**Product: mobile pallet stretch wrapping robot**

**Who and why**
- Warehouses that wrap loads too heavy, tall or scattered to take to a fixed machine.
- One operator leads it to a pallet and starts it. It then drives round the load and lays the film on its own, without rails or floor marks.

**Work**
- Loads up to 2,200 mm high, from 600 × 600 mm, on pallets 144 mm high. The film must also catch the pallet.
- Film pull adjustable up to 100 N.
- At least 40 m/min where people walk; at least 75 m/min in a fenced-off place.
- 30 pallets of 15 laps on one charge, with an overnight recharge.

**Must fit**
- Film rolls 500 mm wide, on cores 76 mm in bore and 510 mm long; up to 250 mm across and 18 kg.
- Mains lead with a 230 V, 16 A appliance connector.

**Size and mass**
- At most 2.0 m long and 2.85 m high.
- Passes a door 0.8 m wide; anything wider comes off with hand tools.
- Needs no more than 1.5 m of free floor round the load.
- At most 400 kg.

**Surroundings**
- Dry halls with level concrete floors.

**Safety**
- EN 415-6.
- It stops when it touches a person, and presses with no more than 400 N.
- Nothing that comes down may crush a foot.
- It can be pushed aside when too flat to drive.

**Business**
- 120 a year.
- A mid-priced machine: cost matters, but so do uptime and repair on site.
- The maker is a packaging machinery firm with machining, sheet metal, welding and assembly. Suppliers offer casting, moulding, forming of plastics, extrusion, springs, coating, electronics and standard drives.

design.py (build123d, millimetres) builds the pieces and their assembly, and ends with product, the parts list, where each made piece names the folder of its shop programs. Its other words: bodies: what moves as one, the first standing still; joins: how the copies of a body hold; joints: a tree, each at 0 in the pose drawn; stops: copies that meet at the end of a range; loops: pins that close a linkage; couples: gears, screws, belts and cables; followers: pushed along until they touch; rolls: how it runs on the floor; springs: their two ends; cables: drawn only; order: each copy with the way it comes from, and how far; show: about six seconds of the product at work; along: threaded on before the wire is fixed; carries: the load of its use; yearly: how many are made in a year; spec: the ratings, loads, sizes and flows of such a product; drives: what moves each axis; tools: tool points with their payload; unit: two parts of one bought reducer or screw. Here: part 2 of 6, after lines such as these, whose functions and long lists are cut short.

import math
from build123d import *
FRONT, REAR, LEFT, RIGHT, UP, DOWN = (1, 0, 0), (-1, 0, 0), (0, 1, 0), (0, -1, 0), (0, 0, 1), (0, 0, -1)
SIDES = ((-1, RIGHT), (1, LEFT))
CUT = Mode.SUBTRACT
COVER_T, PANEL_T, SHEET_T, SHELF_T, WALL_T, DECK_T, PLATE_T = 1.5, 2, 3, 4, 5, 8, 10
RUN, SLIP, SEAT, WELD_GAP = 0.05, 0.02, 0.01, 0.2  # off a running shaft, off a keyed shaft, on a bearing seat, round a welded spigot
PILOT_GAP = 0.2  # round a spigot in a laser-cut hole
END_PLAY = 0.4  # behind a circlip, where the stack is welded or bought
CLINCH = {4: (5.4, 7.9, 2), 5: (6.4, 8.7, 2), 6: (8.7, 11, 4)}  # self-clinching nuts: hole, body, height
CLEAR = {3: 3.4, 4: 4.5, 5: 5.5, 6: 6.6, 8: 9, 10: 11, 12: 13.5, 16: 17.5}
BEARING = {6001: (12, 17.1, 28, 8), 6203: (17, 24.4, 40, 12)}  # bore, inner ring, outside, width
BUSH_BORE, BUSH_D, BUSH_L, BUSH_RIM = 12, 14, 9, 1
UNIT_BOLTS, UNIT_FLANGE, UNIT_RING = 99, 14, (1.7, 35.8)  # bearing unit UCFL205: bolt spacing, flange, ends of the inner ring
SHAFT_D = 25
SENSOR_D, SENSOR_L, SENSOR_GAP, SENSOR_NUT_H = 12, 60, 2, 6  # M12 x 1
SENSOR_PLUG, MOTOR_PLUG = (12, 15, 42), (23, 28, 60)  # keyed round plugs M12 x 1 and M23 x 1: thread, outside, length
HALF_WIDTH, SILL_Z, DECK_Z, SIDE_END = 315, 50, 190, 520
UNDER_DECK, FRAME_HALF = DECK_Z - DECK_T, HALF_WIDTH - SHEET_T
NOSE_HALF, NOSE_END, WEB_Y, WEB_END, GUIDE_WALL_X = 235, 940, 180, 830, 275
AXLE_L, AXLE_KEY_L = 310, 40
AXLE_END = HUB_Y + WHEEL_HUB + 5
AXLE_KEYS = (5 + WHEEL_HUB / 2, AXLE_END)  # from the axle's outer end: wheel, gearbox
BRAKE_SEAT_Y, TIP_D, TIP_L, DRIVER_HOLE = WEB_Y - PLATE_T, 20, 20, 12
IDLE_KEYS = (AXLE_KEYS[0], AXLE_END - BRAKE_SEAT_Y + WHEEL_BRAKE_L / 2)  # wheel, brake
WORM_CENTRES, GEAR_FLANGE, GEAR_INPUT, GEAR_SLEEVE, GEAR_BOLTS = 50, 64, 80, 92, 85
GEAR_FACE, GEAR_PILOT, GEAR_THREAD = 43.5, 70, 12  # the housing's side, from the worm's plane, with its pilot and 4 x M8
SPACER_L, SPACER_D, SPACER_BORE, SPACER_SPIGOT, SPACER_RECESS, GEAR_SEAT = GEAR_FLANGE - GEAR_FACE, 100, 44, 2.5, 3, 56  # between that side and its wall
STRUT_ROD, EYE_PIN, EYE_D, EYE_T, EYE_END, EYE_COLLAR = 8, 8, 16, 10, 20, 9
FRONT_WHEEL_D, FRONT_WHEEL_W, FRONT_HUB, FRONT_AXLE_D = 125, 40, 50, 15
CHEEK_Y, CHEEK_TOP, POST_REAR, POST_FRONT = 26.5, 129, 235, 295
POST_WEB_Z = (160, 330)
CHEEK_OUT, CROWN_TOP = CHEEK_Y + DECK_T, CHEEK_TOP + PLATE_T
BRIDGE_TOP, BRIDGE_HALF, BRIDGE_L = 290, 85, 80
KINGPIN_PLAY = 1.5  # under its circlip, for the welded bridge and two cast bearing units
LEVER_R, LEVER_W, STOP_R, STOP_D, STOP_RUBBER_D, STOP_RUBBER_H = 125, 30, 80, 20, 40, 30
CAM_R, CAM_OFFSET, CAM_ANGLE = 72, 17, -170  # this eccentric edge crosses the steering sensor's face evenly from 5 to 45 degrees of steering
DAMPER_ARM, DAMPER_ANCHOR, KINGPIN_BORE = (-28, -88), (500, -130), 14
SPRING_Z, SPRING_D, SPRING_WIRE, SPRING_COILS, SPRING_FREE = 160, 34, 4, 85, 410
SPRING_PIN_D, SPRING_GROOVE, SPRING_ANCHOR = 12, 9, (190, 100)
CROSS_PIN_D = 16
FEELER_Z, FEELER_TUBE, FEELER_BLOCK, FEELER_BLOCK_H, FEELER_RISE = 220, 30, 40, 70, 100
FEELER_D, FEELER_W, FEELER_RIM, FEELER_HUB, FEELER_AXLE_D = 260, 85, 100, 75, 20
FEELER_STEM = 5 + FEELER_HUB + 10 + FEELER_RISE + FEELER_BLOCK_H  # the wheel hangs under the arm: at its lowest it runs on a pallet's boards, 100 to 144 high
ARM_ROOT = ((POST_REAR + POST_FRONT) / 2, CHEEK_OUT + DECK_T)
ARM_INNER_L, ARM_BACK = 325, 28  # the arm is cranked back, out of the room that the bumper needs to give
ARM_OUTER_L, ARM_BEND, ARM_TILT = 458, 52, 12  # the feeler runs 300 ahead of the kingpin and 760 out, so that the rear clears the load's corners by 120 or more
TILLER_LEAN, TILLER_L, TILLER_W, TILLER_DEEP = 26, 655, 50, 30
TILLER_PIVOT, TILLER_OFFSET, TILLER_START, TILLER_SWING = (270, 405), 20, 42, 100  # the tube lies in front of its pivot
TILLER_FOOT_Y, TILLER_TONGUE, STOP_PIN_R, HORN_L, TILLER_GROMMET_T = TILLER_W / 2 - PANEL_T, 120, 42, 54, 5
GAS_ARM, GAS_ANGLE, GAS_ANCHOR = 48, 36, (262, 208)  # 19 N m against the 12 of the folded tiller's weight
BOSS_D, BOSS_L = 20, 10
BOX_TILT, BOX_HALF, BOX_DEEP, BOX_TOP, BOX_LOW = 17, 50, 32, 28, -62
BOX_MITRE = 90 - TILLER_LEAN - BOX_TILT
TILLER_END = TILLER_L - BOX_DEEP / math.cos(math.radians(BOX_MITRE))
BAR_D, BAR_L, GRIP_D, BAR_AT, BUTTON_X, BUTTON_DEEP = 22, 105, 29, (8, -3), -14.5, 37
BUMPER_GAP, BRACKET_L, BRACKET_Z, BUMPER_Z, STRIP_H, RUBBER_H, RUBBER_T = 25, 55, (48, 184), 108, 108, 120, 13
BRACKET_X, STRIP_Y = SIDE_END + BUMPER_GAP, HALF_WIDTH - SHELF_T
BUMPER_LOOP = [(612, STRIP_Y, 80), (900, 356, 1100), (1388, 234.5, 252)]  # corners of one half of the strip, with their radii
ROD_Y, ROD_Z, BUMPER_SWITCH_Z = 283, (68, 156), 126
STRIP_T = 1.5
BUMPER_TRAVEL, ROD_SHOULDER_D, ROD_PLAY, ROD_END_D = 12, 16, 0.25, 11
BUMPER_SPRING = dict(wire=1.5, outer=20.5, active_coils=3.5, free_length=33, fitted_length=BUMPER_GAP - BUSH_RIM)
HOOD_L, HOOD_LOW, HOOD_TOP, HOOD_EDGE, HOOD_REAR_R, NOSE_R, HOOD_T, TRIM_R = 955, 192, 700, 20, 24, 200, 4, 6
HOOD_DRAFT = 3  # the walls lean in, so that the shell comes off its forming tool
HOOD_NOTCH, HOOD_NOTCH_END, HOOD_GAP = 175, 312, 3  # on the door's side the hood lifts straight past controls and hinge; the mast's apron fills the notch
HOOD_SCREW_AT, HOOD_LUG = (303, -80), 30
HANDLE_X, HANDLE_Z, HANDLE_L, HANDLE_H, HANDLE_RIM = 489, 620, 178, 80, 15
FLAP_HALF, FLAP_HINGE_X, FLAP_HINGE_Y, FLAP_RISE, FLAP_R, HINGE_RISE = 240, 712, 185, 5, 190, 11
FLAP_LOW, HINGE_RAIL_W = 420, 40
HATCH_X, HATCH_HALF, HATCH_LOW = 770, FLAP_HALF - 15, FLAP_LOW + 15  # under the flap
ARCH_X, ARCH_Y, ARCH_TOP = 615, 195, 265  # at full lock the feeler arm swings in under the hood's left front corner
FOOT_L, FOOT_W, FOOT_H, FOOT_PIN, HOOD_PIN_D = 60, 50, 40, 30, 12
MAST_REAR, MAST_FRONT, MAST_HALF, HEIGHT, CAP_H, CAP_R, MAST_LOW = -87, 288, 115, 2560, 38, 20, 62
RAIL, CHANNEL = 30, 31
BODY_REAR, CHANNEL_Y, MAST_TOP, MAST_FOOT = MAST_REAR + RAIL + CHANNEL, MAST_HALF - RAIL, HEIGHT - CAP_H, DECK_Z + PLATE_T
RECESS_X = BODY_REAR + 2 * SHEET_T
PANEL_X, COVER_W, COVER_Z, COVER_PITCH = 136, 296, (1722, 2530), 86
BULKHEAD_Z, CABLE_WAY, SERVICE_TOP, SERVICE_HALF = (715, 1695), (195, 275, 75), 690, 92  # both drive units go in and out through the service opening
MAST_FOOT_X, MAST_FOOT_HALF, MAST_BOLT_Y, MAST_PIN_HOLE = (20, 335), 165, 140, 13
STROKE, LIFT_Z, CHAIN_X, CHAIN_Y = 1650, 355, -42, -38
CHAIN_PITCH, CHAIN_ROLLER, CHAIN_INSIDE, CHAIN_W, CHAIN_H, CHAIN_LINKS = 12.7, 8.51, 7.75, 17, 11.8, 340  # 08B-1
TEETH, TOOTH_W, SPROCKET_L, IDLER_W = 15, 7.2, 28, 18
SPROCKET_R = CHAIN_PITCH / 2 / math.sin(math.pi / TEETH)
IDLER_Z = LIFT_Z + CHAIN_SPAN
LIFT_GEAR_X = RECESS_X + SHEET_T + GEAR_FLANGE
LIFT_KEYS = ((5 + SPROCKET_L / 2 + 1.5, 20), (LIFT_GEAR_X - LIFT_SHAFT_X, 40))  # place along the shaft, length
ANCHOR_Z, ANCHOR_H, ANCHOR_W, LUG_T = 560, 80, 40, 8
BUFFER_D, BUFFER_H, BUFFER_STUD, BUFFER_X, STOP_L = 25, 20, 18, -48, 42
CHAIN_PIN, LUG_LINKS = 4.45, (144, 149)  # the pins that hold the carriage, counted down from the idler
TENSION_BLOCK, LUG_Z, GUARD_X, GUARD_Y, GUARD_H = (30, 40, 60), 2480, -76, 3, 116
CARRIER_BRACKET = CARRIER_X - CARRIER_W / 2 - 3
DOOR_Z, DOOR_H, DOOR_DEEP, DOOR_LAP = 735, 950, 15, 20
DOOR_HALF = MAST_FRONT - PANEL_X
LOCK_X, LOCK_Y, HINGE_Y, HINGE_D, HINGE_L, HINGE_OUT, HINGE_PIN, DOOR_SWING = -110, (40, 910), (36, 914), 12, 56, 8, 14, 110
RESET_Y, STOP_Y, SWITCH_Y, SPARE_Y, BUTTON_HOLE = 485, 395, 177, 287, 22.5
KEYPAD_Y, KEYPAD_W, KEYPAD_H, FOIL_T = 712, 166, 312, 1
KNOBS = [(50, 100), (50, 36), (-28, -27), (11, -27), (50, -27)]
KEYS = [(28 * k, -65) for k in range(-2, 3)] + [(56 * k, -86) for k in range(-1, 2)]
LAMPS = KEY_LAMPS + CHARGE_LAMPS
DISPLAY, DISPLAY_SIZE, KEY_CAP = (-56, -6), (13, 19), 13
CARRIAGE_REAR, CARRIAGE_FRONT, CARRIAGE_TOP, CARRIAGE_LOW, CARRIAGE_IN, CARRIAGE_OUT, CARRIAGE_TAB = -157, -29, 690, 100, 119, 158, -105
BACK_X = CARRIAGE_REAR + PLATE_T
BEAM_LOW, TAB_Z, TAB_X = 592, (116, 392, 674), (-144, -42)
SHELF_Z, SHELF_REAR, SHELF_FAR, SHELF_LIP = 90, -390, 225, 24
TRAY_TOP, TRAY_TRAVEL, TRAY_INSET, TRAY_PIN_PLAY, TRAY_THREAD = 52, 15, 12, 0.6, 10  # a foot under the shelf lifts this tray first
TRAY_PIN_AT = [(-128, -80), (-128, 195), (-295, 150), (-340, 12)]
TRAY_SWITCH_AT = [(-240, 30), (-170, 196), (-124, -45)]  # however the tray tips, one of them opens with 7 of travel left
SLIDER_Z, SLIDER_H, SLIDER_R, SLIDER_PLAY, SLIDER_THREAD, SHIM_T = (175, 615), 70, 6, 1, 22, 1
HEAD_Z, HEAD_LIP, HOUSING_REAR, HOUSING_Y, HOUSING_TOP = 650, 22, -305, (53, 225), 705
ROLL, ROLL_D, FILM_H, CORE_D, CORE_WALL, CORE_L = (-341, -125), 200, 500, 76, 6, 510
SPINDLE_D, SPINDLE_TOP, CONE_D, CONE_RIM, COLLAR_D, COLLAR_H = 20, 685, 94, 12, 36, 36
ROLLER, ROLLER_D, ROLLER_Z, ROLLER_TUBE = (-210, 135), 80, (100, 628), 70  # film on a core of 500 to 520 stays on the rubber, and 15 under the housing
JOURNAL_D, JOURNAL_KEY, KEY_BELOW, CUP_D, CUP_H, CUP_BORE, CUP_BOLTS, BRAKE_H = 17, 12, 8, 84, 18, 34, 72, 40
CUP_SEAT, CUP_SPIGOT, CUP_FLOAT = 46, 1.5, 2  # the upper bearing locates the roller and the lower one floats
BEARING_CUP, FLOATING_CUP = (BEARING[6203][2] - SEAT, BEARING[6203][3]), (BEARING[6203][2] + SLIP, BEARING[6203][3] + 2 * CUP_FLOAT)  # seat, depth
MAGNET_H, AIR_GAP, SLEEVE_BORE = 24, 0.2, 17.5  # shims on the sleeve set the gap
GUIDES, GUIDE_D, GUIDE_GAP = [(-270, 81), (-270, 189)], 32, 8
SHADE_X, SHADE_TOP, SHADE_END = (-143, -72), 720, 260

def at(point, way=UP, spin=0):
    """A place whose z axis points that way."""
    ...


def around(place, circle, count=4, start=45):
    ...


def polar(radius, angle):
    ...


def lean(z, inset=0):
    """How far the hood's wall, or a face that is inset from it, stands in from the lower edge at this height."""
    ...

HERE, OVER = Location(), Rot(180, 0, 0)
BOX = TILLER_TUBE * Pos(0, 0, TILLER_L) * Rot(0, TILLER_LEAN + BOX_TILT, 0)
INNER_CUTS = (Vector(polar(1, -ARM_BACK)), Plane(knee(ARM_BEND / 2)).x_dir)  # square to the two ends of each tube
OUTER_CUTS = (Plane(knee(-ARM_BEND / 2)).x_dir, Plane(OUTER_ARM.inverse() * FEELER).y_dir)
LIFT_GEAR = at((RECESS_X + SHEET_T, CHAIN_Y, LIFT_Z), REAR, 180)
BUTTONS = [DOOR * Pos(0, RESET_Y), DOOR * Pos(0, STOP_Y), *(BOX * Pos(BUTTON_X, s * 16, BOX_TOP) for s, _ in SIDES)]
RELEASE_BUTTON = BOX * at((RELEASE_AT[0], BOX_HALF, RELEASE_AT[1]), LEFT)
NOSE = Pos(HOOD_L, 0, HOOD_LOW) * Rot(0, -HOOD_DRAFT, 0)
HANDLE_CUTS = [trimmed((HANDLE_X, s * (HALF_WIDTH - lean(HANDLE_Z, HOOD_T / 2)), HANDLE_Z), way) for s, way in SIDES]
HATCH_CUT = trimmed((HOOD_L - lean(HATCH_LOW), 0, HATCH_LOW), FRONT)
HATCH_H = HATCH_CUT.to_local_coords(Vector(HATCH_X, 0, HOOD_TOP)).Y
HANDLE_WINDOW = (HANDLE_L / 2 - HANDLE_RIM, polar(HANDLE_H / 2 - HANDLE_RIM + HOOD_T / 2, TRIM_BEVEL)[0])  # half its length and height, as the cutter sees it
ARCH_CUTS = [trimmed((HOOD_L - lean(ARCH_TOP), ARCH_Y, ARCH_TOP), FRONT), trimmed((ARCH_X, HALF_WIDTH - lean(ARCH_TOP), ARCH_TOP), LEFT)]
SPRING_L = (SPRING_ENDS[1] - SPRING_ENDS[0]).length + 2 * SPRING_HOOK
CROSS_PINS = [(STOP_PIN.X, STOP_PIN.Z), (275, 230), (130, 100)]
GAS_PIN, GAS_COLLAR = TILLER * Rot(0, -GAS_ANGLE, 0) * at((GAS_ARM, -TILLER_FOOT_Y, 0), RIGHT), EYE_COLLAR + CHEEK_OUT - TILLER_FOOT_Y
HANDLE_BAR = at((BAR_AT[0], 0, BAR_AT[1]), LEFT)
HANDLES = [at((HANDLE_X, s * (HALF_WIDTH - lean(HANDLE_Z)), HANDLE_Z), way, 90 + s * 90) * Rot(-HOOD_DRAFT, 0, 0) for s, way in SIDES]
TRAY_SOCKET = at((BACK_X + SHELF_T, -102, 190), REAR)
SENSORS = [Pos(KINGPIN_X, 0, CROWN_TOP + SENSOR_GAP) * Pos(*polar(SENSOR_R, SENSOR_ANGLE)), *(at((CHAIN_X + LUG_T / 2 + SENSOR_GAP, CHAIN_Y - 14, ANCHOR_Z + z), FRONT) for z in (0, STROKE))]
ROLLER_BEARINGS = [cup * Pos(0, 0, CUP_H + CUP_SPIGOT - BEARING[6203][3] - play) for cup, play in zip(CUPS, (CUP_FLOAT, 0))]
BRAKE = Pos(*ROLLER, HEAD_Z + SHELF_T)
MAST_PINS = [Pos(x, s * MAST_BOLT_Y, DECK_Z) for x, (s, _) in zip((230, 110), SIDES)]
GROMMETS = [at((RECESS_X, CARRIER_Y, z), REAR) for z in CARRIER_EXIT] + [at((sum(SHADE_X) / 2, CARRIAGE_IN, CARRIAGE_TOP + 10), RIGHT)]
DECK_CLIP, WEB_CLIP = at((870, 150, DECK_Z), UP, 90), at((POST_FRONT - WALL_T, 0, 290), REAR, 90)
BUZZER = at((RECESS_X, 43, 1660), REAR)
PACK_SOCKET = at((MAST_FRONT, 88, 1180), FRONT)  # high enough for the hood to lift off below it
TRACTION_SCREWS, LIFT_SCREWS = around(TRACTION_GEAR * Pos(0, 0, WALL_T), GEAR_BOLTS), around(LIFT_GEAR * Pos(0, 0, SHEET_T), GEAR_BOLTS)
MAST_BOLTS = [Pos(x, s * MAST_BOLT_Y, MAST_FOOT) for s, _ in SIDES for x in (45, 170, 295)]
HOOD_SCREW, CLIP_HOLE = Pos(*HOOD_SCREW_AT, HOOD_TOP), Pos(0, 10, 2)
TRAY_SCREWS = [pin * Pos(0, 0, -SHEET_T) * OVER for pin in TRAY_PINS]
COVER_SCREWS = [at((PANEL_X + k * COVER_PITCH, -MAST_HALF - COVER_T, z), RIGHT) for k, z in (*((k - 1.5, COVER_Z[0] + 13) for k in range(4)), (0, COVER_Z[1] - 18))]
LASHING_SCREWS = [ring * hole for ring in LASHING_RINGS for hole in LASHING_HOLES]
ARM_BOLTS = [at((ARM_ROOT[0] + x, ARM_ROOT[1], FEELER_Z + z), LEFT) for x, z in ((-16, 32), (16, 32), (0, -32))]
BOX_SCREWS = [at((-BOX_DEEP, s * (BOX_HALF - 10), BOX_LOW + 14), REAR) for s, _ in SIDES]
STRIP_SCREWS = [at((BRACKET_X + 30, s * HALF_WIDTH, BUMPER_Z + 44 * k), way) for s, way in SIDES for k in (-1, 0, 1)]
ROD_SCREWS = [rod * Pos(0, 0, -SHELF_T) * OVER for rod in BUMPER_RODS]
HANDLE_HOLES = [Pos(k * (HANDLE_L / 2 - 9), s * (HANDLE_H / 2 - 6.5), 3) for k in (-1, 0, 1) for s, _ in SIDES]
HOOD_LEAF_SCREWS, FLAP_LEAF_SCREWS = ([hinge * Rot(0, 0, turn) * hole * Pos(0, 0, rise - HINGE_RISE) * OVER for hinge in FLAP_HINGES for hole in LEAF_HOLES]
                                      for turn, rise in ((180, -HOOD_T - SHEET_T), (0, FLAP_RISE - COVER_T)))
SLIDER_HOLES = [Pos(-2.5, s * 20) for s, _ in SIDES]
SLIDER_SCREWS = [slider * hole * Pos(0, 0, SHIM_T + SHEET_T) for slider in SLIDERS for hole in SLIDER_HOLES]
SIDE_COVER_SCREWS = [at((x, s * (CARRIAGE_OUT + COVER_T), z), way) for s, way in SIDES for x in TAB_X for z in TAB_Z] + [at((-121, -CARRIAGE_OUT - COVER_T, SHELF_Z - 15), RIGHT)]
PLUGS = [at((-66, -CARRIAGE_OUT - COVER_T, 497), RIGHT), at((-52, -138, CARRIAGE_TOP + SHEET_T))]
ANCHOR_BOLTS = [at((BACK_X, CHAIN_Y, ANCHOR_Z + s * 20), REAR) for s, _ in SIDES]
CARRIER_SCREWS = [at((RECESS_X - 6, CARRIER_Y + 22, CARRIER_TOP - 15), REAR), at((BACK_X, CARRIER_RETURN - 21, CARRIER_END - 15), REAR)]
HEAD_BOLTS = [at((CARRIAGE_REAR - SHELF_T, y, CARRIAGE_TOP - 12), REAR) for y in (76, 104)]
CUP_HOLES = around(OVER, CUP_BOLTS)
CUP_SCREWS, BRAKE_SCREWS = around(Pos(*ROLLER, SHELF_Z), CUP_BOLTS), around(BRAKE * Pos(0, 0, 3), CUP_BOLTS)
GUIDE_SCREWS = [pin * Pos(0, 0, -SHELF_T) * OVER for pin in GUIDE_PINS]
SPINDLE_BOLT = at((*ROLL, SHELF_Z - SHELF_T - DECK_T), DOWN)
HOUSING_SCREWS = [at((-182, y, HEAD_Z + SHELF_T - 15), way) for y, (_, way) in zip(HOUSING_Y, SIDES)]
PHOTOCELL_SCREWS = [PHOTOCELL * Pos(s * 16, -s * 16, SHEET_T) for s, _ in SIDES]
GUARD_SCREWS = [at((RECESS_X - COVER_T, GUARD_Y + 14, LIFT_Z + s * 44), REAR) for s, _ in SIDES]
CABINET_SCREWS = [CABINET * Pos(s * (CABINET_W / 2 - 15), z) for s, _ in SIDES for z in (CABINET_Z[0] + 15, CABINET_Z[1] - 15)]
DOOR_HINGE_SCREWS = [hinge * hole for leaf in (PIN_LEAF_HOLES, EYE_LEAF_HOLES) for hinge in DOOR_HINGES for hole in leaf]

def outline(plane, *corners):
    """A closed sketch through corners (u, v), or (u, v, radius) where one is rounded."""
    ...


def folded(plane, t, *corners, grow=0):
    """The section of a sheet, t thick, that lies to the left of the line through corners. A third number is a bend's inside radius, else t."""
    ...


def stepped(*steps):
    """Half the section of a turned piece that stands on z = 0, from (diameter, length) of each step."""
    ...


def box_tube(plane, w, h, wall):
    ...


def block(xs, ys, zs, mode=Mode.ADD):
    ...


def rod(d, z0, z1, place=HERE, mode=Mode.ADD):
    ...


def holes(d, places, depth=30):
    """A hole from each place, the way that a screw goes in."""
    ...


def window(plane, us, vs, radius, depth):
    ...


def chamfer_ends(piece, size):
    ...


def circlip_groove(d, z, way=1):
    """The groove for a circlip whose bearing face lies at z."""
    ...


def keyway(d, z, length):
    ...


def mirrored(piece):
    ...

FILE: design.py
def eye_pin(collar):
    with BuildPart() as pin:
        revolve(stepped((10 - WELD_GAP, DECK_T - 2), (14, collar), (EYE_PIN - RUN, EYE_T + 4)), Axis.Z)
        chamfer_ends(pin, 0.5)
        circlip_groove(EYE_PIN, DECK_T - 2 + collar + EYE_T + END_PLAY)
    return pin.part


def make_damper_pin():
    return eye_pin(EYE_COLLAR)


def make_gas_spring_pin():
    return eye_pin(GAS_COLLAR)


def make_spring_pin():
    reach = (UNDER_DECK - CROWN_TOP) / 2
    with BuildPart() as pin:
        revolve(stepped((10 - WELD_GAP, DECK_T - 2), (SPRING_PIN_D, reach - 3), (SPRING_GROOVE, 6), (SPRING_PIN_D, 6)), Axis.Z)
        chamfer_ends(pin, 0.5)
    return pin.part


# ---------------------------------------------------------------- traction

def make_drive_axle():
    with BuildPart() as axle:
        rod(SHAFT_D - SLIP, 0, AXLE_L)
        chamfer_ends(axle, 1)
        circlip_groove(SHAFT_D, 5, -1)
        for z in AXLE_KEYS:
            keyway(SHAFT_D, z, AXLE_KEY_L)
    return axle.part


def make_idle_axle():
    with BuildPart() as axle:  # its tip runs in a bush in the gearbox's hollow shaft, and turns there only at corners
        revolve(stepped((SHAFT_D - SLIP, AXLE_END - GEAR_SLEEVE / 2 - 1), (TIP_D - RUN, TIP_L)), Axis.Z)
        chamfer_ends(axle, 1)
        circlip_groove(SHAFT_D, 5, -1)
        for z in IDLE_KEYS:
            keyway(SHAFT_D, z, AXLE_KEY_L)
    return axle.part


def make_gearbox_spacer():
    with BuildPart() as spacer:  # sits on the gearbox's pilot, and centres it in the wall
        rod(SPACER_D, -SPACER_L, 0)
        rod(GEAR_SEAT - PILOT_GAP, 0, SPACER_SPIGOT)
        chamfer_ends(spacer, 0.5)
        rod(GEAR_PILOT + 0.1, -SPACER_L, SPACER_RECESS - SPACER_L, mode=CUT)
        rod(SPACER_BORE, -SPACER_L, SPACER_SPIGOT, mode=CUT)
        holes(CLEAR[8], around(HERE, GEAR_BOLTS))
    return spacer.part


# ---------------------------------------------------------------- steering, tiller and feeler

def make_steering_cheek():
    rear, front, (_, pivot_z) = POST_REAR, POST_FRONT, TILLER_PIVOT
    with BuildPart() as cheek:
        extrude(outline(Plane.XZ, (-35, 38, 20), (30, 38, 20), (65, 75, 30), (rear - 20, 75, 40), (front, 160, 40), (front, pivot_z + 30, 25), (rear, pivot_z + 30, 25),
                        (rear, CHEEK_TOP, 40), (-35, CHEEK_TOP)), DECK_T / 2, both=True)
        for d, spots in ((FRONT_AXLE_D, [(0, FRONT_WHEEL_D / 2)]), (BUSH_BORE, [TILLER_PIVOT]), (CROSS_PIN_D + WELD_GAP, CROSS_PINS), (10, [GAS_ANCHOR])):
            holes(d, [at((x, DECK_T, z), LEFT) for x, z in spots])
        holes(8, ARM_BOLTS, 60)
    return cheek.part


def make_steering_web():
    with BuildPart() as web:  # ties the cheeks together behind the feeler arm
        block((POST_FRONT - WALL_T, POST_FRONT), (-CHEEK_Y, CHEEK_Y), POST_WEB_Z)
        holes(4, [WEB_CLIP * CLIP_HOLE])
    return web.part


def make_steering_crown():
    w, (x, y) = LEVER_W / 2, DAMPER_ARM
    with BuildPart() as crown:  # the levers of spring and damper, and the sensor's eccentric edge
        with BuildSketch():
            with Locations(polar(CAM_OFFSET, CAM_ANGLE)):
                Circle(CAM_R)
            with Locations((x, 0)):
                Rectangle(40 - x, 2 * CAM_R, align=(Align.MIN, Align.MAX), mode=Mode.INTERSECT)
        extrude(amount=PLATE_T)
        extrude(outline(Plane.XY, (x - 12, y - 12, 11), (x + 12, y - 12, 11), (x + 12, -40), (40, -40), (40, 40, 10), (w, 40, 10),
                        (w, LEVER_R + 17, 12), (-w, LEVER_R + 17, 12), (-w, 40, 10), (x - 12, 40, 10)), PLATE_T, dir=UP)
        holes(SHAFT_D, [OVER])
        holes(10, [Pos(0, LEVER_R) * OVER, Pos(x, y) * OVER])
    return crown.part


def make_kingpin():
    seat = BRIDGE_TOP - DECK_Z + UNIT_RING[1] - UNIT_RING[0]
    shoulder = DECK_Z + UNIT_RING[0] - CROWN_TOP
    with BuildPart() as kingpin:  # the tiller's cable runs up its bore, and only twists as it turns
        revolve(stepped((SHAFT_D - WELD_GAP, PLATE_T - 2), (33, shoulder), (SHAFT_D - SLIP, seat + 5)), Axis.Z)
        holes(KINGPIN_BORE, [OVER], BRIDGE_TOP)
        chamfer_ends(kingpin, 1)
        circlip_groove(SHAFT_D, PLATE_T - 2 + shoulder + seat + KINGPIN_PLAY)
    return kingpin.part


def make_cross_pin():
    with BuildPart() as pin:
        rod(CROSS_PIN_D, -CHEEK_OUT, CHEEK_OUT)
    return pin.part


def grooved_pin(d, half):
    with BuildPart() as pin:
        rod(d - RUN, -half - 4.5, half + 4.5)
        chamfer_ends(pin, 0.6)
        for s, _ in SIDES:
            circlip_groove(d, s * (half + END_PLAY), s)
    return pin.part


def make_front_axle():
    return grooved_pin(FRONT_AXLE_D, CHEEK_OUT + FRONT_HUB)


def make_tiller_pin():
    return grooved_pin(BUSH_BORE, CHEEK_OUT)


def make_steering_spring():
    r = (SPRING_D - SPRING_WIRE) / 2
    with BuildPart() as spring:
        rod(SPRING_D, 2 * r, SPRING_L - 2 * r)
        rod(SPRING_D - 2 * SPRING_WIRE, 0, SPRING_L, mode=CUT)
        for z, way in ((r, -1), (SPRING_L - r, 1)):  # a hook at each end
            with BuildSketch(Plane.XY.offset(z)):
                with Locations((r, 0)):
                    Circle(SPRING_WIRE / 2 - 0.05)
            revolve(axis=Axis((0, 0, z), (0, -way, 0)), revolution_arc=180)
            rod(SPRING_WIRE - 0.1, z, z - way * (r + 1), Pos(-r, 0))
        block((-SPRING_D, SPRING_D), (-SPRING_D, SPRING_D), (0, SPRING_L), Mode.INTERSECT)
    return spring.part


def make_tiller_tube():
    with BuildPart() as tube:
        extrude(box_tube(Plane.XY.offset(TILLER_START), TILLER_DEEP, TILLER_W, PANEL_T), TILLER_L - TILLER_START)
        split(bisect_by=Plane(Pos(0, 0, TILLER_END) * Rot(0, -BOX_MITRE, 0)), keep=Keep.BOTTOM)
    return tube.part


def make_tiller_foot():
    (rear, front), pin = (TILLER_OFFSET + s * (TILLER_DEEP / 2 - PANEL_T - 1) for s, _ in SIDES), CROSS_PIN_D / 2
    tip, root = ((Rot(0, 0, -TILLER_SWING) * Pos(r, -pin)).position for r in (HORN_L, 17))
    with BuildPart() as foot:  # its tongue is welded in the tube; the rear horn meets the stop pin when parked, the front one when folded
        extrude(outline(Plane.XZ, (front, TILLER_TONGUE, 3), (rear, TILLER_TONGUE, 3), (rear, TILLER_START), (-18, TILLER_START, 15), (tip.X - 17, tip.Y + 3, 6), (tip.X, tip.Y, 3), (root.X, root.Y, 3),
                        (17, -20, 12), (17, pin, 3), (HORN_L, pin, 3), (HORN_L, TILLER_START, 12), (front, TILLER_START)), DECK_T / 2, both=True)
        for d, (x, z) in ((BOSS_D, (0, 0)), (10, polar(GAS_ARM, GAS_ANGLE))):
            holes(d, [at((x, DECK_T, z), LEFT)])
    return foot.part


def make_tiller_grommet():
    x, y = TILLER_DEEP / 2 - PANEL_T + 0.3, TILLER_FOOT_Y - DECK_T + 0.3
    with BuildPart() as grommet:  # squeezed into the tube's mouth, between the feet
        extrude(outline(Plane.XY, *[(a * x, b * y, 2) for a, b in ((-1, -1), (1, -1), (1, 1), (-1, 1))]), TILLER_GROMMET_T, dir=UP)
        holes(5, [OVER])
    return grommet.part


def make_pivot_boss():
    with BuildPart() as boss:  # carries a bush over its whole length
        rod(BOSS_D - WELD_GAP, -BOSS_L, 0)
        holes(BUSH_D, [HERE])
    return boss.part


def make_button_box():
    rear, lip = PANEL_T - BOX_DEEP, BOX_HALF - 17
    with BuildPart() as box:
        extrude(folded(Plane.XY.offset(BOX_LOW + PANEL_T), PANEL_T, (rear, -lip), (rear, -BOX_HALF), (BOX_DEEP, -BOX_HALF), (BOX_DEEP, BOX_HALF), (rear, BOX_HALF), (rear, lip)), BOX_TOP - BOX_LOW - 2 * PANEL_T, dir=UP)
        for z in (BOX_LOW, BOX_TOP):  # the lips stop short of the cover's bends
            block((rear, rear + 3 * PANEL_T), (-BOX_HALF, BOX_HALF), (z - 5, z + 5), CUT)
        holes(CLINCH[4][0], BOX_SCREWS, 6)
        rod(BAR_D + WELD_GAP, -BOX_HALF, BOX_HALF, HANDLE_BAR, CUT)
        holes(BUTTON_HOLE, [BOX.inverse() * RELEASE_BUTTON], 2 * PANEL_T)
        holes(16, [at((BOX_DEEP, 0, -BOX_DEEP * math.tan(math.radians(BOX_MITRE))), FRONT)], PANEL_T)
    return box.part


def make_button_cover():
    with BuildPart() as cover:
        extrude(folded(Plane.XZ, PANEL_T, (BOX_DEEP, BOX_TOP), (-BOX_DEEP, BOX_TOP), (-BOX_DEEP, BOX_LOW), (BOX_DEEP, BOX_LOW)), BOX_HALF, both=True)
        holes(BUTTON_HOLE, [BOX.inverse() * button for button in BUTTONS[2:]], PANEL_T)
        holes(CLEAR[4], BOX_SCREWS, PANEL_T)
    return cover.part


def make_handle_bar():
    with BuildPart() as bar:
        half = BOX_HALF + BAR_L
        rod(BAR_D, -half, half)
        rod(BAR_D - 2 * PANEL_T, -half, half, mode=CUT)
    return bar.part


def make_arm_flange():
    with BuildPart() as flange:
        extrude(outline(Plane.XZ, *[(a * (POST_FRONT - POST_REAR) / 2, b * 48, 6) for a, b in ((-1, -1), (1, -1), (1, 1), (-1, 1))]), DECK_T, dir=RIGHT)
        holes(CLEAR[8], [Pos(-ARM_ROOT[0], -ARM_ROOT[1], -FEELER_Z) * bolt for bolt in ARM_BOLTS])
    return flange.part


def mitred_arm(length, start, end):
    with BuildPart() as arm:
        extrude(box_tube(Plane.YZ.offset(-FEELER_TUBE), FEELER_TUBE, FEELER_TUBE, SHEET_T), length + 2 * FEELER_TUBE)
        split(bisect_by=Plane((0, 0, 0), z_dir=start))
        split(bisect_by=Plane((length, 0, 0), z_dir=-end))
    return arm.part


def make_inner_feeler_arm():
    return mitred_arm(ARM_INNER_L, *INNER_CUTS)


def make_outer_feeler_arm():
    return mitred_arm(ARM_OUTER_L, *OUTER_CUTS)


def make_feeler_block():
    h = FEELER_BLOCK / 2
    with BuildPart() as clamp:
        block((-h, h), (-h, h), (-FEELER_BLOCK_H, 0))
        holes(FEELER_AXLE_D, [HERE], FEELER_BLOCK_H)
        holes(8, [at((h, 0, -FEELER_BLOCK_H / 2), FRONT)], h)
    return clamp.part


def make_feeler_axle():
    d = FEELER_AXLE_D - RUN
    with BuildPart() as axle:
        revolve(stepped((d, 5 + FEELER_HUB), (25, 10), (d, FEELER_RISE + FEELER_BLOCK_H + 5)), Axis.Z)
        chamfer_ends(axle, 1)
        circlip_groove(FEELER_AXLE_D, 5 - END_PLAY, -1)
        circlip_groove(FEELER_AXLE_D, FEELER_STEM)
    return axle.part


# ---------------------------------------------------------------- bumper

def bumper_section(z, start, grow=0):
    half = [(start, STRIP_Y), *BUMPER_LOOP]
    return folded(Plane.XY.offset(z), STRIP_T, *[(x, -y, *r) for x, y, *r in half], *half[::-1], grow=grow)


def make_bumper_strip():
    with BuildPart() as strip:
        extrude(bumper_section(BUMPER_Z, BRACKET_X + 12), STRIP_H / 2, both=True)
        holes(CLEAR[6], STRIP_SCREWS)
    return strip.part


def make_right_bumper_bracket():
    with BuildPart() as bracket:
        extrude(folded(Plane.XY.offset(BRACKET_Z[0]), SHELF_T, (BRACKET_X, 20 - ROD_Y), (BRACKET_X, -HALF_WIDTH), (BRACKET_X + BRACKET_L, -HALF_WIDTH)), BRACKET_Z[1] - BRACKET_Z[0], dir=UP)
        holes(CLEAR[6], STRIP_SCREWS)
        holes(CLEAR[8], ROD_SCREWS)
    return bracket.part


def make_left_bumper_bracket():
    return mirrored(make_right_bumper_bracket())


def make_bumper_rod():
    shoulder, end = BUMPER_GAP - BUSH_RIM - BUMPER_TRAVEL, BRACKET_X - GUIDE_WALL_X + BUSH_RIM
    with BuildPart() as pin:
        revolve(stepped((ROD_SHOULDER_D, shoulder), (BUSH_BORE - ROD_PLAY, end - 1 - shoulder), (ROD_END_D, 5)), Axis.Z)
        chamfer_ends(pin, 0.6)
        circlip_groove(ROD_END_D, end)
        holes(8, [OVER], 14)
    return pin.part


def make_bumper_spring():
    with BuildPart() as spring:
        rod(BUMPER_SPRING["outer"], 0, BUMPER_SPRING["fitted_length"])
        rod(BUMPER_SPRING["outer"] - 2 * BUMPER_SPRING["wire"], 0, BUMPER_SPRING["fitted_length"], mode=CUT)
    return spring.part


# ---------------------------------------------------------------- hood

def hood_form(inset, low):
    """The hood as a solid that is inset from its outer face: leaning walls, a round nose and rounded edges."""
    top = HOOD_TOP - inset
    foot, head = lean(low, inset), lean(top, inset)
    with BuildPart() as form:
        extrude(outline(Plane.XZ, (foot, low), (HOOD_L - foot, low), (HOOD_L - head, top, NOSE_R - inset), (head, top, HOOD_REAR_R - inset)), 2 * HALF_WIDTH, both=True)
        for s, _ in SIDES:
            split(bisect_by=Plane(Pos(0, s * (HALF_WIDTH - foot), low) * Rot(s * (90 + HOOD_DRAFT), 0, 0)))
        sides = form.faces().sort_by(Axis.Y)
        fillet([edge for side in (sides[0], sides[-1]) for edge in side.edges().sort_by(Axis.Z)[1:]], HOOD_EDGE - inset)
    return form.part


def hood_notch():
    """The corners of the notch round the mast, in plan. A tongue beside it takes the hood's screw."""
    front, tongue, far = MAST_FRONT + HOOD_GAP, HOOD_SCREW_AT[1] - 13, MAST_HALF + HOOD_GAP
    return (-50, -HOOD_NOTCH), (HOOD_NOTCH_END, -HOOD_NOTCH, TRIM_R), (HOOD_NOTCH_END, tongue, TRIM_R), (front, tongue, TRIM_R), (front, far, TRIM_R), (-50, far)


def make_hood():
    w, h = HANDLE_WINDOW
    with BuildPart() as hood:
        add(hood_form(0, HOOD_LOW))
        add(hood_form(HOOD_T, HOOD_LOW - 10), mode=CUT)
        extrude(outline(Plane.XY, *hood_notch()), HOOD_TOP + 10, dir=UP, mode=CUT)
        for cut in HANDLE_CUTS:
            window(cut, (-w, w), (-h, h), TRIM_R, HANDLE_H)
        window(HATCH_CUT, (-HATCH_HALF, HATCH_HALF), (0, HATCH_H), TRIM_R, NOSE_R)
        for cut, (s, _) in zip(ARCH_CUTS, SIDES):
            window(cut, (0, -s * HOOD_L), (-ARCH_TOP, 0), TRIM_R, 2 * (ARCH_TOP - HOOD_LOW))
        holes(CLEAR[4], [handle * hole for handle in HANDLES for hole in HANDLE_HOLES], 10)
        holes(CLEAR[5], HOOD_LEAF_SCREWS, 10)
        holes(7, [HOOD_SCREW], 10)
    return hood.part


def make_hinge_rail():
    half = HALF_WIDTH - lean(HOOD_TOP) - HOOD_EDGE - 2
    with BuildPart() as rail:  # takes the flap's hinge moment across to the hood's sides
        block((FLAP_HINGE_X - HINGE_RAIL_W, FLAP_HINGE_X), (-half, half), (HOOD_TOP - HOOD_T - SHEET_T, HOOD_TOP - HOOD_T))
        holes(CLEAR[5], HOOD_LEAF_SCREWS, SHEET_T)
    return rail.part


def make_hood_foot():
    with BuildPart() as foot:
        extrude(folded(Plane.XZ, SHEET_T, (-FOOT_W, 0), (0, 0), polar(FOOT_H, 90 + HOOD_DRAFT)), FOOT_L / 2, both=True)
        holes(HOOD_PIN_D + 2, [Pos(-FOOT_PIN, 0) * OVER])
    return foot.part

def flap_section(t, inset, start):
    low, z = (NOSE * Pos(FLAP_RISE - inset, 0, FLAP_LOW - HOOD_LOW)).position, HOOD_TOP + FLAP_RISE - inset
    return folded(Plane.XZ, t, (low.X, low.Z), (HOOD_L - lean(z, inset - FLAP_RISE), z, FLAP_R - inset - t), (start, z))


def make_flap():
    with BuildPart() as flap:
        extrude(flap_section(COVER_T, 0, FLAP_HINGE_X + 8), FLAP_HALF, both=True)
        holes(CLEAR[5], FLAP_LEAF_SCREWS, COVER_T)
        window(Plane(NOSE * at((0, 0, FLAP_LOW - HOOD_LOW), FRONT)), (-45, 45), (20, 42), 10, 10)  # finger slot
    return flap.part


# ---------------------------------------------------------------- mast

def mast_wall():
    """The right half of the mast's shell; its rear flange is the front face of the slider's channel."""
    with BuildPart() as wall:
        extrude(folded(Plane.XY.offset(MAST_LOW), SHEET_T, (BODY_REAR, -CHANNEL_Y), (BODY_REAR, -MAST_HALF), (MAST_FRONT, -MAST_HALF), (MAST_FRONT, 0)), MAST_TOP - MAST_LOW, dir=UP)
        block((0, MAST_FRONT), (-MAST_HALF, 0), (MAST_LOW, MAST_FOOT), CUT)
        window(Plane.YZ.offset(MAST_FRONT), (-SERVICE_HALF, SERVICE_HALF), (MAST_LOW, SERVICE_TOP), 15, SHEET_T)
        holes(CLINCH[6][0], LASHING_SCREWS, 2 * SHEET_T)
    return wall.part


def make_right_mast_wall():
    with BuildPart() as wall:
        add(mast_wall())
        face = Plane.XZ.offset(MAST_HALF)
        window(face, (PANEL_X - DOOR_HALF + DOOR_LAP, MAST_FRONT - DOOR_LAP), (DOOR_Z + DOOR_LAP, DOOR_Z + DOOR_H - DOOR_LAP), 8, SHEET_T)
        window(face, (PANEL_X - COVER_W / 2 + 30, PANEL_X + COVER_W / 2 - 30), (COVER_Z[0] + 35, COVER_Z[1] - 40), 15, SHEET_T)
        holes(CLINCH[6][0], COVER_SCREWS)
        holes(CLINCH[4][0], DOOR_HINGE_SCREWS[:4], HINGE_OUT + SHEET_T)
    return wall.part


def make_left_mast_wall():
    with BuildPart() as wall:
        add(mirrored(mast_wall()))
        holes(8.7, CABINET_SCREWS)
        holes(BUTTON_HOLE, [PACK_SOCKET], 2 * SHEET_T)
    return wall.part


def make_mast_back():
    rear = MAST_REAR + 5
    with BuildPart() as back:
        extrude(folded(Plane.XY.offset(MAST_LOW), SHEET_T, (rear, -CHANNEL_Y), (RECESS_X + SHEET_T, -CHANNEL_Y), (RECESS_X + SHEET_T, CHANNEL_Y), (rear, CHANNEL_Y)), MAST_TOP - MAST_LOW, dir=UP)
        holes(GEAR_SEAT, [LIFT_GEAR * Pos(0, 0, SHEET_T)])
        holes(CLEAR[8], LIFT_SCREWS)
        holes(CLINCH[6][0], GUARD_SCREWS + CARRIER_SCREWS[:1])
        holes(BUTTON_HOLE, [BUZZER])
        holes(SENSOR_D, [place * OVER for place in SENSORS[1:]])
        holes(14, GROMMETS[:-1])
        window(Plane.YZ.offset(RECESS_X), (CHAIN_Y - 8.5, CHAIN_Y + 8.5), (IDLER_Z - 22, IDLER_Z + 22), 8, SHEET_T)  # the idler's travel
    return back.part


def make_mast_rail():
    with BuildPart() as rail:  # welded on against a gauge bar that lies in the channel; the tracks stay bare, and are greased
        extrude(box_tube(Plane.XY, RAIL, RAIL, PANEL_T), MAST_TOP - MAST_LOW)
    return rail.part


def make_mast_foot():
    (x0, x1), y = MAST_FOOT_X, MAST_FOOT_HALF
    with BuildPart() as foot:
        extrude(outline(Plane.XY.offset(DECK_Z), (x0, -y, 12), (x1, -y, 12), (x1, y, 12), (x0, y, 12)), PLATE_T, dir=UP)
        extrude(outline(Plane.XY.offset(DECK_Z), (x0 + 20, 8 - MAST_HALF, 10), (MAST_FRONT - 8, 8 - MAST_HALF, 10), (MAST_FRONT - 8, -SERVICE_HALF + 8), (x1 - 30, -SERVICE_HALF + 8, 10),
                        (x1 - 30, SERVICE_HALF - 8, 10), (MAST_FRONT - 8, SERVICE_HALF - 8), (MAST_FRONT - 8, MAST_HALF - 8, 10), (x0 + 20, MAST_HALF - 8, 10)), PLATE_T, dir=UP, mode=CUT)
        holes(CLEAR[12], MAST_BOLTS)
        holes(MAST_PIN_HOLE, [pin * OVER for pin in MAST_PINS])
    return foot.part


def make_mast_apron():
    with BuildPart() as apron:
        extrude(folded(Plane.XZ.offset(MAST_HALF), PANEL_T, (HOOD_NOTCH_END - HOOD_GAP, HOOD_TOP), (lean(HOOD_TOP), HOOD_TOP, HOOD_REAR_R - PANEL_T), (0, HOOD_LOW)), HOOD_NOTCH - HOOD_GAP - MAST_HALF, dir=RIGHT)
    return apron.part


def make_hood_lug():
    (_, y), half = HOOD_SCREW_AT, HOOD_LUG / 2
    with BuildPart() as lug:  # takes the screw that holds the hood down
        extrude(outline(Plane.XY.offset(HOOD_TOP - HOOD_T), (MAST_FRONT, y - half), (MAST_FRONT + HOOD_LUG, y - half, 6), (MAST_FRONT + HOOD_LUG, y + half, 6), (MAST_FRONT, y + half)), WALL_T, dir=DOWN)
        holes(5, [HOOD_SCREW])
    return lug.part


def make_bulkhead():
    x0, x1, y = RECESS_X + SHEET_T, MAST_FRONT - SHEET_T, MAST_HALF - SHEET_T
    with BuildPart() as plate:
        extrude(outline(Plane.XY, (x0, -y, 5), (x1, -y, 8), (x1, y, 8), (x0, y, 5)), SHEET_T, dir=UP)
        window(Plane.XY, CABLE_WAY[:2], (-CABLE_WAY[2], CABLE_WAY[2]), 15, SHEET_T)
    return plate.part


def make_mast_cap():
    r = CAP_R - PANEL_T
    with BuildPart() as cap:
        extrude(folded(Plane.XZ, PANEL_T, (MAST_FRONT, 0), (MAST_FRONT, CAP_H, r), (MAST_REAR, CAP_H, r), (MAST_REAR, 0)), MAST_HALF - SHEET_T, both=True)
    return cap.part


def make_cap_cheek():
    with BuildPart() as cheek:
        extrude(outline(Plane.XZ, (MAST_REAR, 0), (MAST_FRONT, 0), (MAST_FRONT, CAP_H, CAP_R), (MAST_REAR, CAP_H, CAP_R)), SHEET_T / 2, both=True)
    return cheek.part


def make_mast_cover():
    x0, x1 = PANEL_X - COVER_W / 2, PANEL_X + COVER_W / 2
    with BuildPart() as cover:
        extrude(outline(Plane.XZ.offset(MAST_HALF), (x0, COVER_Z[0], 3), (x1, COVER_Z[0], 3), (x1, COVER_Z[1], 3), (x0, COVER_Z[1], 3)), COVER_T, dir=RIGHT)
        holes(CLEAR[6], COVER_SCREWS)
    return cover.part


# ---------------------------------------------------------------- lift

def make_lift_shaft():
    d, spacer = SHAFT_D - SLIP, LIFT_GEAR_X - GEAR_SLEEVE / 2 - CHAIN_X - TOOTH_W / 2
    with BuildPart() as shaft:
        revolve(stepped((d, 5 + SPROCKET_L), (32, spacer), (d, GEAR_SLEEVE + 5)), Axis.Z)
        chamfer_ends(shaft, 1)
        circlip_groove(SHAFT_D, 5, -1)
        circlip_groove(SHAFT_D, 5 + SPROCKET_L + spacer + GEAR_SLEEVE + END_PLAY)
        for z, length in LIFT_KEYS:
            keyway(SHAFT_D, z, length)
    return shaft.part


def make_idler_spacer():
    length = RECESS_X - CHAIN_X - IDLER_W / 2
    with BuildPart() as spacer:
        revolve(stepped((34, length - 2), (22, 2)), Axis.Z)
        holes(16.5, [OVER], length)
    return spacer.part


def make_tension_block():
    x, y, z = TENSION_BLOCK
    with BuildPart() as slide:
        block((0, x), (-y / 2, y / 2), (-18, z - 18))
        holes(16, [at((0, 0, 0), REAR)], x)
        holes(8, [Pos(x / 2, 0, z - 18)], 24)
    return slide.part


def make_tension_lug():
    x = TENSION_BLOCK[0] / 2
    with BuildPart() as lug:
        extrude(outline(Plane.XY, (-x, -25), (x + 5, -25, 10), (x + 5, 25, 10), (-x, 25)), PLATE_T, dir=DOWN)
        holes(10, [HERE])
    return lug.part


def make_lift_stop():
    with BuildPart() as stop:  # the buffer stands on it, and is loaded along its axis
        extrude(box_tube(Plane.YZ.offset(RECESS_X - BUFFER_X).shift_origin((RECESS_X - BUFFER_X, 0, -ANCHOR_H / 2)), ANCHOR_W, ANCHOR_H, SHEET_T), -STOP_L)
        holes(CLEAR[6], [HERE], SHEET_T)
    return stop.part


def make_sprocket_guard():
    corners = (RECESS_X, GUARD_Y + 25), (RECESS_X, GUARD_Y), (GUARD_X, GUARD_Y), (GUARD_X, SHEET_T + 1 - CHANNEL_Y)
    with BuildPart() as guard:
        extrude(folded(Plane.XY.offset(LIFT_Z), COVER_T, *corners[::-1]), GUARD_H / 2, both=True)
        holes(CLEAR[6], GUARD_SCREWS)
    return guard.part


def slider_outline():
    w = (CHANNEL - SLIDER_PLAY) / 2
    return outline(Plane.XY, *[(a * w, b * SLIDER_H / 2, SLIDER_R) for a, b in ((-1, -1), (1, -1), (1, 1), (-1, 1))])


def make_slider():
    with BuildPart() as slider:  # its rounded corners lead it into the channel
        extrude(slider_outline(), CARRIAGE_IN - SHIM_T - CHANNEL_Y - SLIDER_PLAY / 2, dir=DOWN)
        holes(6, SLIDER_HOLES, SLIDER_THREAD)
    return slider.part


def make_slider_shim():
    with BuildPart() as shim:  # one more or one less sets the carriage's side play
        extrude(slider_outline(), SHIM_T, dir=UP)
        holes(CLEAR[6], [hole * Pos(0, 0, SHIM_T) for hole in SLIDER_HOLES])
    return shim.part


def make_chain_anchor():
    with BuildPart() as anchor:
        extrude(box_tube(Plane.YZ, ANCHOR_W, ANCHOR_H, SHEET_T), CHAIN_X - LUG_T / 2 - BACK_X - SHELF_T)
    return anchor.part


def make_chain_lug():
    low, high = ANCHOR_Z - ANCHOR_H / 2, ANCHOR_Z + ANCHOR_H / 2
    near, far, strand = CHAIN_Y - ANCHOR_W / 2, CHAIN_Y + ANCHOR_W / 2, CHAIN_Y + SPROCKET_R
    with BuildPart() as lug:  # both ends of the chain are pinned to it
        extrude(outline(Plane.YZ.offset(CHAIN_X), (near, low, 3), (strand + 8, low, 5), (strand + 8, high - 4, 5), (far + 4, high - 4), (far, high), (near, high, 3)), LUG_T / 2, both=True)
        holes(8, ANCHOR_BOLTS, 120)
        holes(4.5, [at((CHAIN_X + LUG_T, strand, IDLER_Z - k * CHAIN_PITCH), FRONT) for k in LUG_LINKS])
    return lug.part


def make_carrier_post():
    length = CARRIER_BRACKET - BACK_X - SHELF_T
    with BuildPart() as post:
        rod(14, 0, length)
        holes(8, [OVER], length)
    return post.part


# ---------------------------------------------------------------- carriage

def make_right_carriage_cheek():
    rear, front, inner, outer = CARRIAGE_REAR, CARRIAGE_FRONT, -CARRIAGE_IN, -CARRIAGE_OUT
    gaps = zip((SHELF_Z - 16, *TAB_Z), (*TAB_Z, CARRIAGE_TOP + 16))
    with BuildPart() as cheek:
        extrude(folded(Plane.XY.offset(SHELF_Z), SHEET_T, (front - 22, outer), (front, outer), (front, inner), (rear, inner), (rear, outer), (rear + 22, outer)), CARRIAGE_TOP - SHELF_Z, dir=UP)
        block((CARRIAGE_TAB, front), (outer, inner), (SHELF_Z, CARRIAGE_LOW), CUT)
        for low, high in gaps:  # the lips are three tabs for the cover's screws
            if high - low > 32:
                block((rear, front), (outer, outer + 3 * SHEET_T), (low + 16, high - 16), CUT)
        holes(CLINCH[5][0], SIDE_COVER_SCREWS[:6], 6)
        holes(CLEAR[6], SLIDER_SCREWS, SHEET_T)
    return cheek.part


def make_left_carriage_cheek():
    return mirrored(make_right_carriage_cheek())


def make_carriage_back():
    with BuildPart() as back:
        block((BACK_X, BACK_X + SHELF_T), (-CARRIAGE_IN, CARRIAGE_IN), (SHELF_Z, CARRIAGE_TOP))
        holes(CLEAR[8], ANCHOR_BOLTS)
        holes(CLEAR[6], CARRIER_SCREWS[1:])
        holes(SENSOR_PLUG[0], [TRAY_SOCKET * OVER])
    return back.part


def make_head_beam():
    with BuildPart() as beam:
        block((CARRIAGE_REAR, BACK_X), (-CARRIAGE_IN, CARRIAGE_IN), (BEAM_LOW, CARRIAGE_TOP))
        holes(8, HEAD_BOLTS)
    return beam.part


def make_shelf():
    low, far = SHELF_Z - SHELF_LIP, SHELF_FAR - 4 * SHELF_T
    with BuildPart() as shelf:
        extrude(folded(Plane.YZ.offset(SHELF_REAR), SHELF_T, (SHELF_FAR, low), (SHELF_FAR, SHELF_Z), (-CARRIAGE_OUT, SHELF_Z), (-CARRIAGE_OUT, low)), CARRIAGE_TAB - SHELF_REAR, dir=FRONT)
        extrude(outline(Plane.XY, (SHELF_REAR, ROLL[1] + CONE_D / 2), (HOUSING_REAR, far), (HOUSING_REAR, SHELF_FAR), (SHELF_REAR, SHELF_FAR)), SHELF_Z, dir=UP, mode=CUT)
        holes(CUP_SEAT, [Pos(*ROLLER, SHELF_Z)])
        holes(ROD_END_D + TRAY_PIN_PLAY, [Pos(*spot, SHELF_Z) for spot in TRAY_PIN_AT])
        holes(SENSOR_D + 0.5, [Pos(*spot, SHELF_Z) for spot in TRAY_SWITCH_AT])
        holes(CLEAR[4], CUP_SCREWS)
        holes(CLEAR[6], GUIDE_SCREWS)
        holes(CLEAR[12], [SPINDLE_BOLT])
        holes(CLINCH[5][0], SIDE_COVER_SCREWS[-1:], 8)
    return shelf.part


def make_shelf_doubler():
    with BuildPart() as doubler:  # under the spindle's foot
        block((SHELF_REAR + 10, CARRIAGE_TAB - 10), (ROLL[1] - 22, ROLL[1] + 28), (SHELF_Z - SHELF_T - DECK_T, SHELF_Z - SHELF_T))
        holes(CLEAR[12], [SPINDLE_BOLT])
    return doubler.part


def make_trip_tray():
    rear, front, near, far = SHELF_REAR + TRAY_INSET, CARRIAGE_TAB - 5, TRAY_INSET - CARRIAGE_OUT, SHELF_FAR - TRAY_INSET
    with BuildPart() as tray:
        extrude(outline(Plane.XY.offset(TRAY_TOP), (rear, near, 10), (front, near, 10), (front, far, 10), (HOUSING_REAR + TRAY_INSET, far, 10), (rear, ROLL[1] + CONE_D / 2, 20)), SHEET_T, dir=DOWN)
        holes(CLEAR[6], TRAY_SCREWS)
    return tray.part


def make_tray_pin():
    top = SHELF_Z - TRAY_TOP
    with BuildPart() as pin:  # hangs in the shelf by its circlip, loose enough to let the tray tip
        revolve(stepped((ROD_SHOULDER_D, top - SHELF_T - TRAY_TRAVEL), (ROD_END_D, TRAY_TRAVEL + SHELF_T + 4)), Axis.Z)
        chamfer_ends(pin, 0.6)
        circlip_groove(ROD_END_D, top)
        holes(6, [OVER], TRAY_THREAD)
    return pin.part


def make_head_plate():
    top, (y0, y1) = HEAD_Z + SHELF_T, (HOUSING_Y[0] + COVER_T, HOUSING_Y[1] - COVER_T)
    with BuildPart() as plate:
        extrude(folded(Plane.YZ.offset(HOUSING_REAR + 12), SHELF_T, (y1, top - HEAD_LIP), (y1, top), (y0, top), (y0, top - HEAD_LIP)), CARRIAGE_REAR - HOUSING_REAR - 24, dir=FRONT)
        extrude(folded(Plane.XZ.offset(-y0 - 10), SHELF_T, (CARRIAGE_REAR - 12, HEAD_Z), (CARRIAGE_REAR, HEAD_Z), (CARRIAGE_REAR, CARRIAGE_TOP)), 85, dir=LEFT)
        holes(CUP_SEAT, [BRAKE])
        holes(CLEAR[4], BRAKE_SCREWS)
        holes(CLEAR[6], GUIDE_SCREWS)
        holes(CLEAR[8], HEAD_BOLTS)
        holes(4, HOUSING_SCREWS, 8)
    return plate.part


def make_brake_housing():
    low, (y0, y1), zone = HEAD_Z + SHELF_T - HEAD_LIP - 2, HOUSING_Y, 3 * COVER_T
    with BuildPart() as housing:
        extrude(folded(Plane.YZ.offset(HOUSING_REAR + zone), COVER_T, (y1, low), (y1, HOUSING_TOP), (y0, HOUSING_TOP), (y0, low)), CARRIAGE_REAR - 2 - HOUSING_REAR - zone, dir=FRONT)
        extrude(folded(Plane.XZ.offset(-y0 - zone), COVER_T, (HOUSING_REAR + zone, HOUSING_TOP), (HOUSING_REAR, HOUSING_TOP), (HOUSING_REAR, low)), y1 - y0 - 2 * zone, dir=LEFT)
        holes(CLEAR[4], HOUSING_SCREWS, COVER_T)
    return housing.part


def side_cover(tab):
    y, top = -CARRIAGE_OUT - COVER_T, CARRIAGE_TOP + SHEET_T
    with BuildPart() as cover:
        extrude(folded(Plane.YZ.offset(CARRIAGE_REAR), COVER_T, (-CARRIAGE_IN - 4, top), (y, top), (y, CARRIAGE_LOW)), CARRIAGE_FRONT - CARRIAGE_REAR, dir=FRONT)
        if tab:
            block((CARRIAGE_REAR, CARRIAGE_TAB), (y, -CARRIAGE_OUT), (SHELF_Z - SHELF_LIP - 2, CARRIAGE_LOW))
            holes(16, PLUGS, COVER_T)
            holes(CLEAR[4], [at((TAB_X[1] - 4, y, TAB_Z[2] - 24), RIGHT)], COVER_T)
        holes(CLEAR[5], SIDE_COVER_SCREWS, COVER_T)
    return cover.part


def make_right_side_cover():
    return side_cover(tab=True)


def make_left_side_cover():
    return mirrored(side_cover(tab=False))


def make_photocell_shade():
    with BuildPart() as shade:
        extrude(folded(Plane.YZ.offset(SHADE_X[0]), SHEET_T, (SHADE_END, SHADE_TOP), (CARRIAGE_IN, SHADE_TOP), (CARRIAGE_IN, CARRIAGE_TOP)), SHADE_X[1] - SHADE_X[0], dir=FRONT)
        holes(CLEAR[4], PHOTOCELL_SCREWS)
        holes(14, GROMMETS[-1:], SHEET_T)  # cable
    return shade.part


def make_spindle():
    with BuildPart() as spindle:
        rod(SPINDLE_D, 0, SPINDLE_TOP - SHELF_Z)
        chamfer(spindle.edges().sort_by(Axis.Z)[-1], 3)
        holes(12, [OVER], 24)
    return spindle.part


def make_roll_cone():
    with BuildPart() as cone:  # for a film core of 76 mm
        r = (SPINDLE_D + 0.5) / 2
        revolve(outline(Plane.XZ, (r, 0), (CONE_D / 2 - 4, 0), (CONE_D / 2, 4), (CONE_D / 2, CONE_RIM), (CORE_D / 2, CONE_RIM), (CORE_D / 2, CONE_RIM + 15), (CORE_D / 2 - 5, CONE_RIM + 35), (r, CONE_RIM + 35)), Axis.Z)
    return cone.part


def make_roll_collar():
    with BuildPart() as collar:
        rod(COLLAR_D, 0, COLLAR_H)
        chamfer_ends(collar, 1.5)
        holes(SPINDLE_D + 0.5, [OVER], COLLAR_H)
        holes(6, [at((0, -COLLAR_D / 2, COLLAR_H / 2), RIGHT)], COLLAR_D / 2)
    return collar.part


def make_roller_tube():
    with BuildPart() as tube:
        rod(ROLLER_TUBE, 0, ROLLER_Z[1] - ROLLER_Z[0])
        rod(ROLLER_TUBE - 2 * PANEL_T, 0, ROLLER_Z[1] - ROLLER_Z[0], mode=CUT)
    return tube.part


def make_roller_rubber():
    with BuildPart() as sleeve:
        rod(ROLLER_D, 0, ROLLER_Z[1] - ROLLER_Z[0])
        rod(ROLLER_TUBE, 0, ROLLER_Z[1] - ROLLER_Z[0], mode=CUT)
    return sleeve.part


def journal_section(neck, *more):
    """A plug for the roller's tube, its rim, a neck that bears on the bearing's inner ring, and the seat."""
    return stepped((ROLLER_TUBE - 2 * PANEL_T - WELD_GAP, 8), (ROLLER_TUBE, 2), (22, neck - 2), (JOURNAL_D + SEAT, BEARING[6203][3] + 1), *more)


def make_lower_journal():
    with BuildPart() as journal:
        revolve(journal_section(ROLLER_Z[0] - ROLLER_BEARINGS[0].position.Z - BEARING[6203][3]), Axis.Z)
        chamfer_ends(journal, 0.6)
    return journal.part


def make_upper_journal():
    neck, top = ROLLER_BEARINGS[1].position.Z - ROLLER_Z[1], 8 + HEAD_Z + SHELF_T + BRAKE_H - ROLLER_Z[1]
    with BuildPart() as journal:  # bearing and brake slide freely down to the seat
        revolve(journal_section(neck, (JOURNAL_D - SLIP, top + 4 - 8 - neck - BEARING[6203][3] - 1)), Axis.Z)
        chamfer_ends(journal, 0.6)
        circlip_groove(JOURNAL_D, top + END_PLAY)
        keyway(JOURNAL_D, top - KEY_BELOW, JOURNAL_KEY)
    return journal.part


def make_brake_sleeve():
    return make_ring(SLEEVE_BORE, 22, SHELF_T - CUP_SPIGOT + MAGNET_H)  # carries the armature on the bearing's inner ring


def cup_for(seat, depth):
    with BuildPart() as cup:
        revolve(stepped((CUP_D, CUP_H), (CUP_SEAT - PILOT_GAP, CUP_SPIGOT)), Axis.Z)
        holes(seat, [Pos(0, 0, CUP_H + CUP_SPIGOT)], depth)
        holes(CUP_BORE, [OVER])
        chamfer_ends(cup, 0.5)
        holes(4, CUP_HOLES)
    return cup.part


def make_bearing_cup():
    return cup_for(*BEARING_CUP)


def make_floating_cup():
    return cup_for(*FLOATING_CUP)


def make_guide_roller():
    length, (_, _, outside, width) = HEAD_Z - SHELF_Z - 2 * GUIDE_GAP, BEARING[6001]
    with BuildPart() as roller:
        rod(GUIDE_D, 0, length)
        holes(GUIDE_D - 2 * SHELF_T, [OVER], length)
        holes(outside - 2 * SEAT, [OVER, Pos(0, 0, length)], width)
        chamfer_ends(roller, 0.4)
    return roller.part


def make_guide_pin():
    bore, _, _, width = BEARING[6001]
    with BuildPart() as pin:
        revolve(stepped((16, GUIDE_GAP), (bore + SEAT, width + 1)), Axis.Z)
        chamfer_ends(pin, 0.5)
        holes(6, [OVER])
    return pin.part


# ---------------------------------------------------------------- controls

def keypad_cutouts(y):
    face = Pos(0, y, FOIL_T)
    holes(7.5, [face * Pos(*spot) for spot in KNOBS], 5)
    holes(3.5, [face * Pos(*spot) for spot in LAMPS], 5)
    for spot, (w, h) in (*((key, (KEY_CAP, KEY_CAP)) for key in KEYS), (DISPLAY, DISPLAY_SIZE)):
        window(Plane(face * Pos(*spot)), (-w / 2 - 0.6, w / 2 + 0.6), (-h / 2 - 0.6, h / 2 + 0.6), 1, 5)
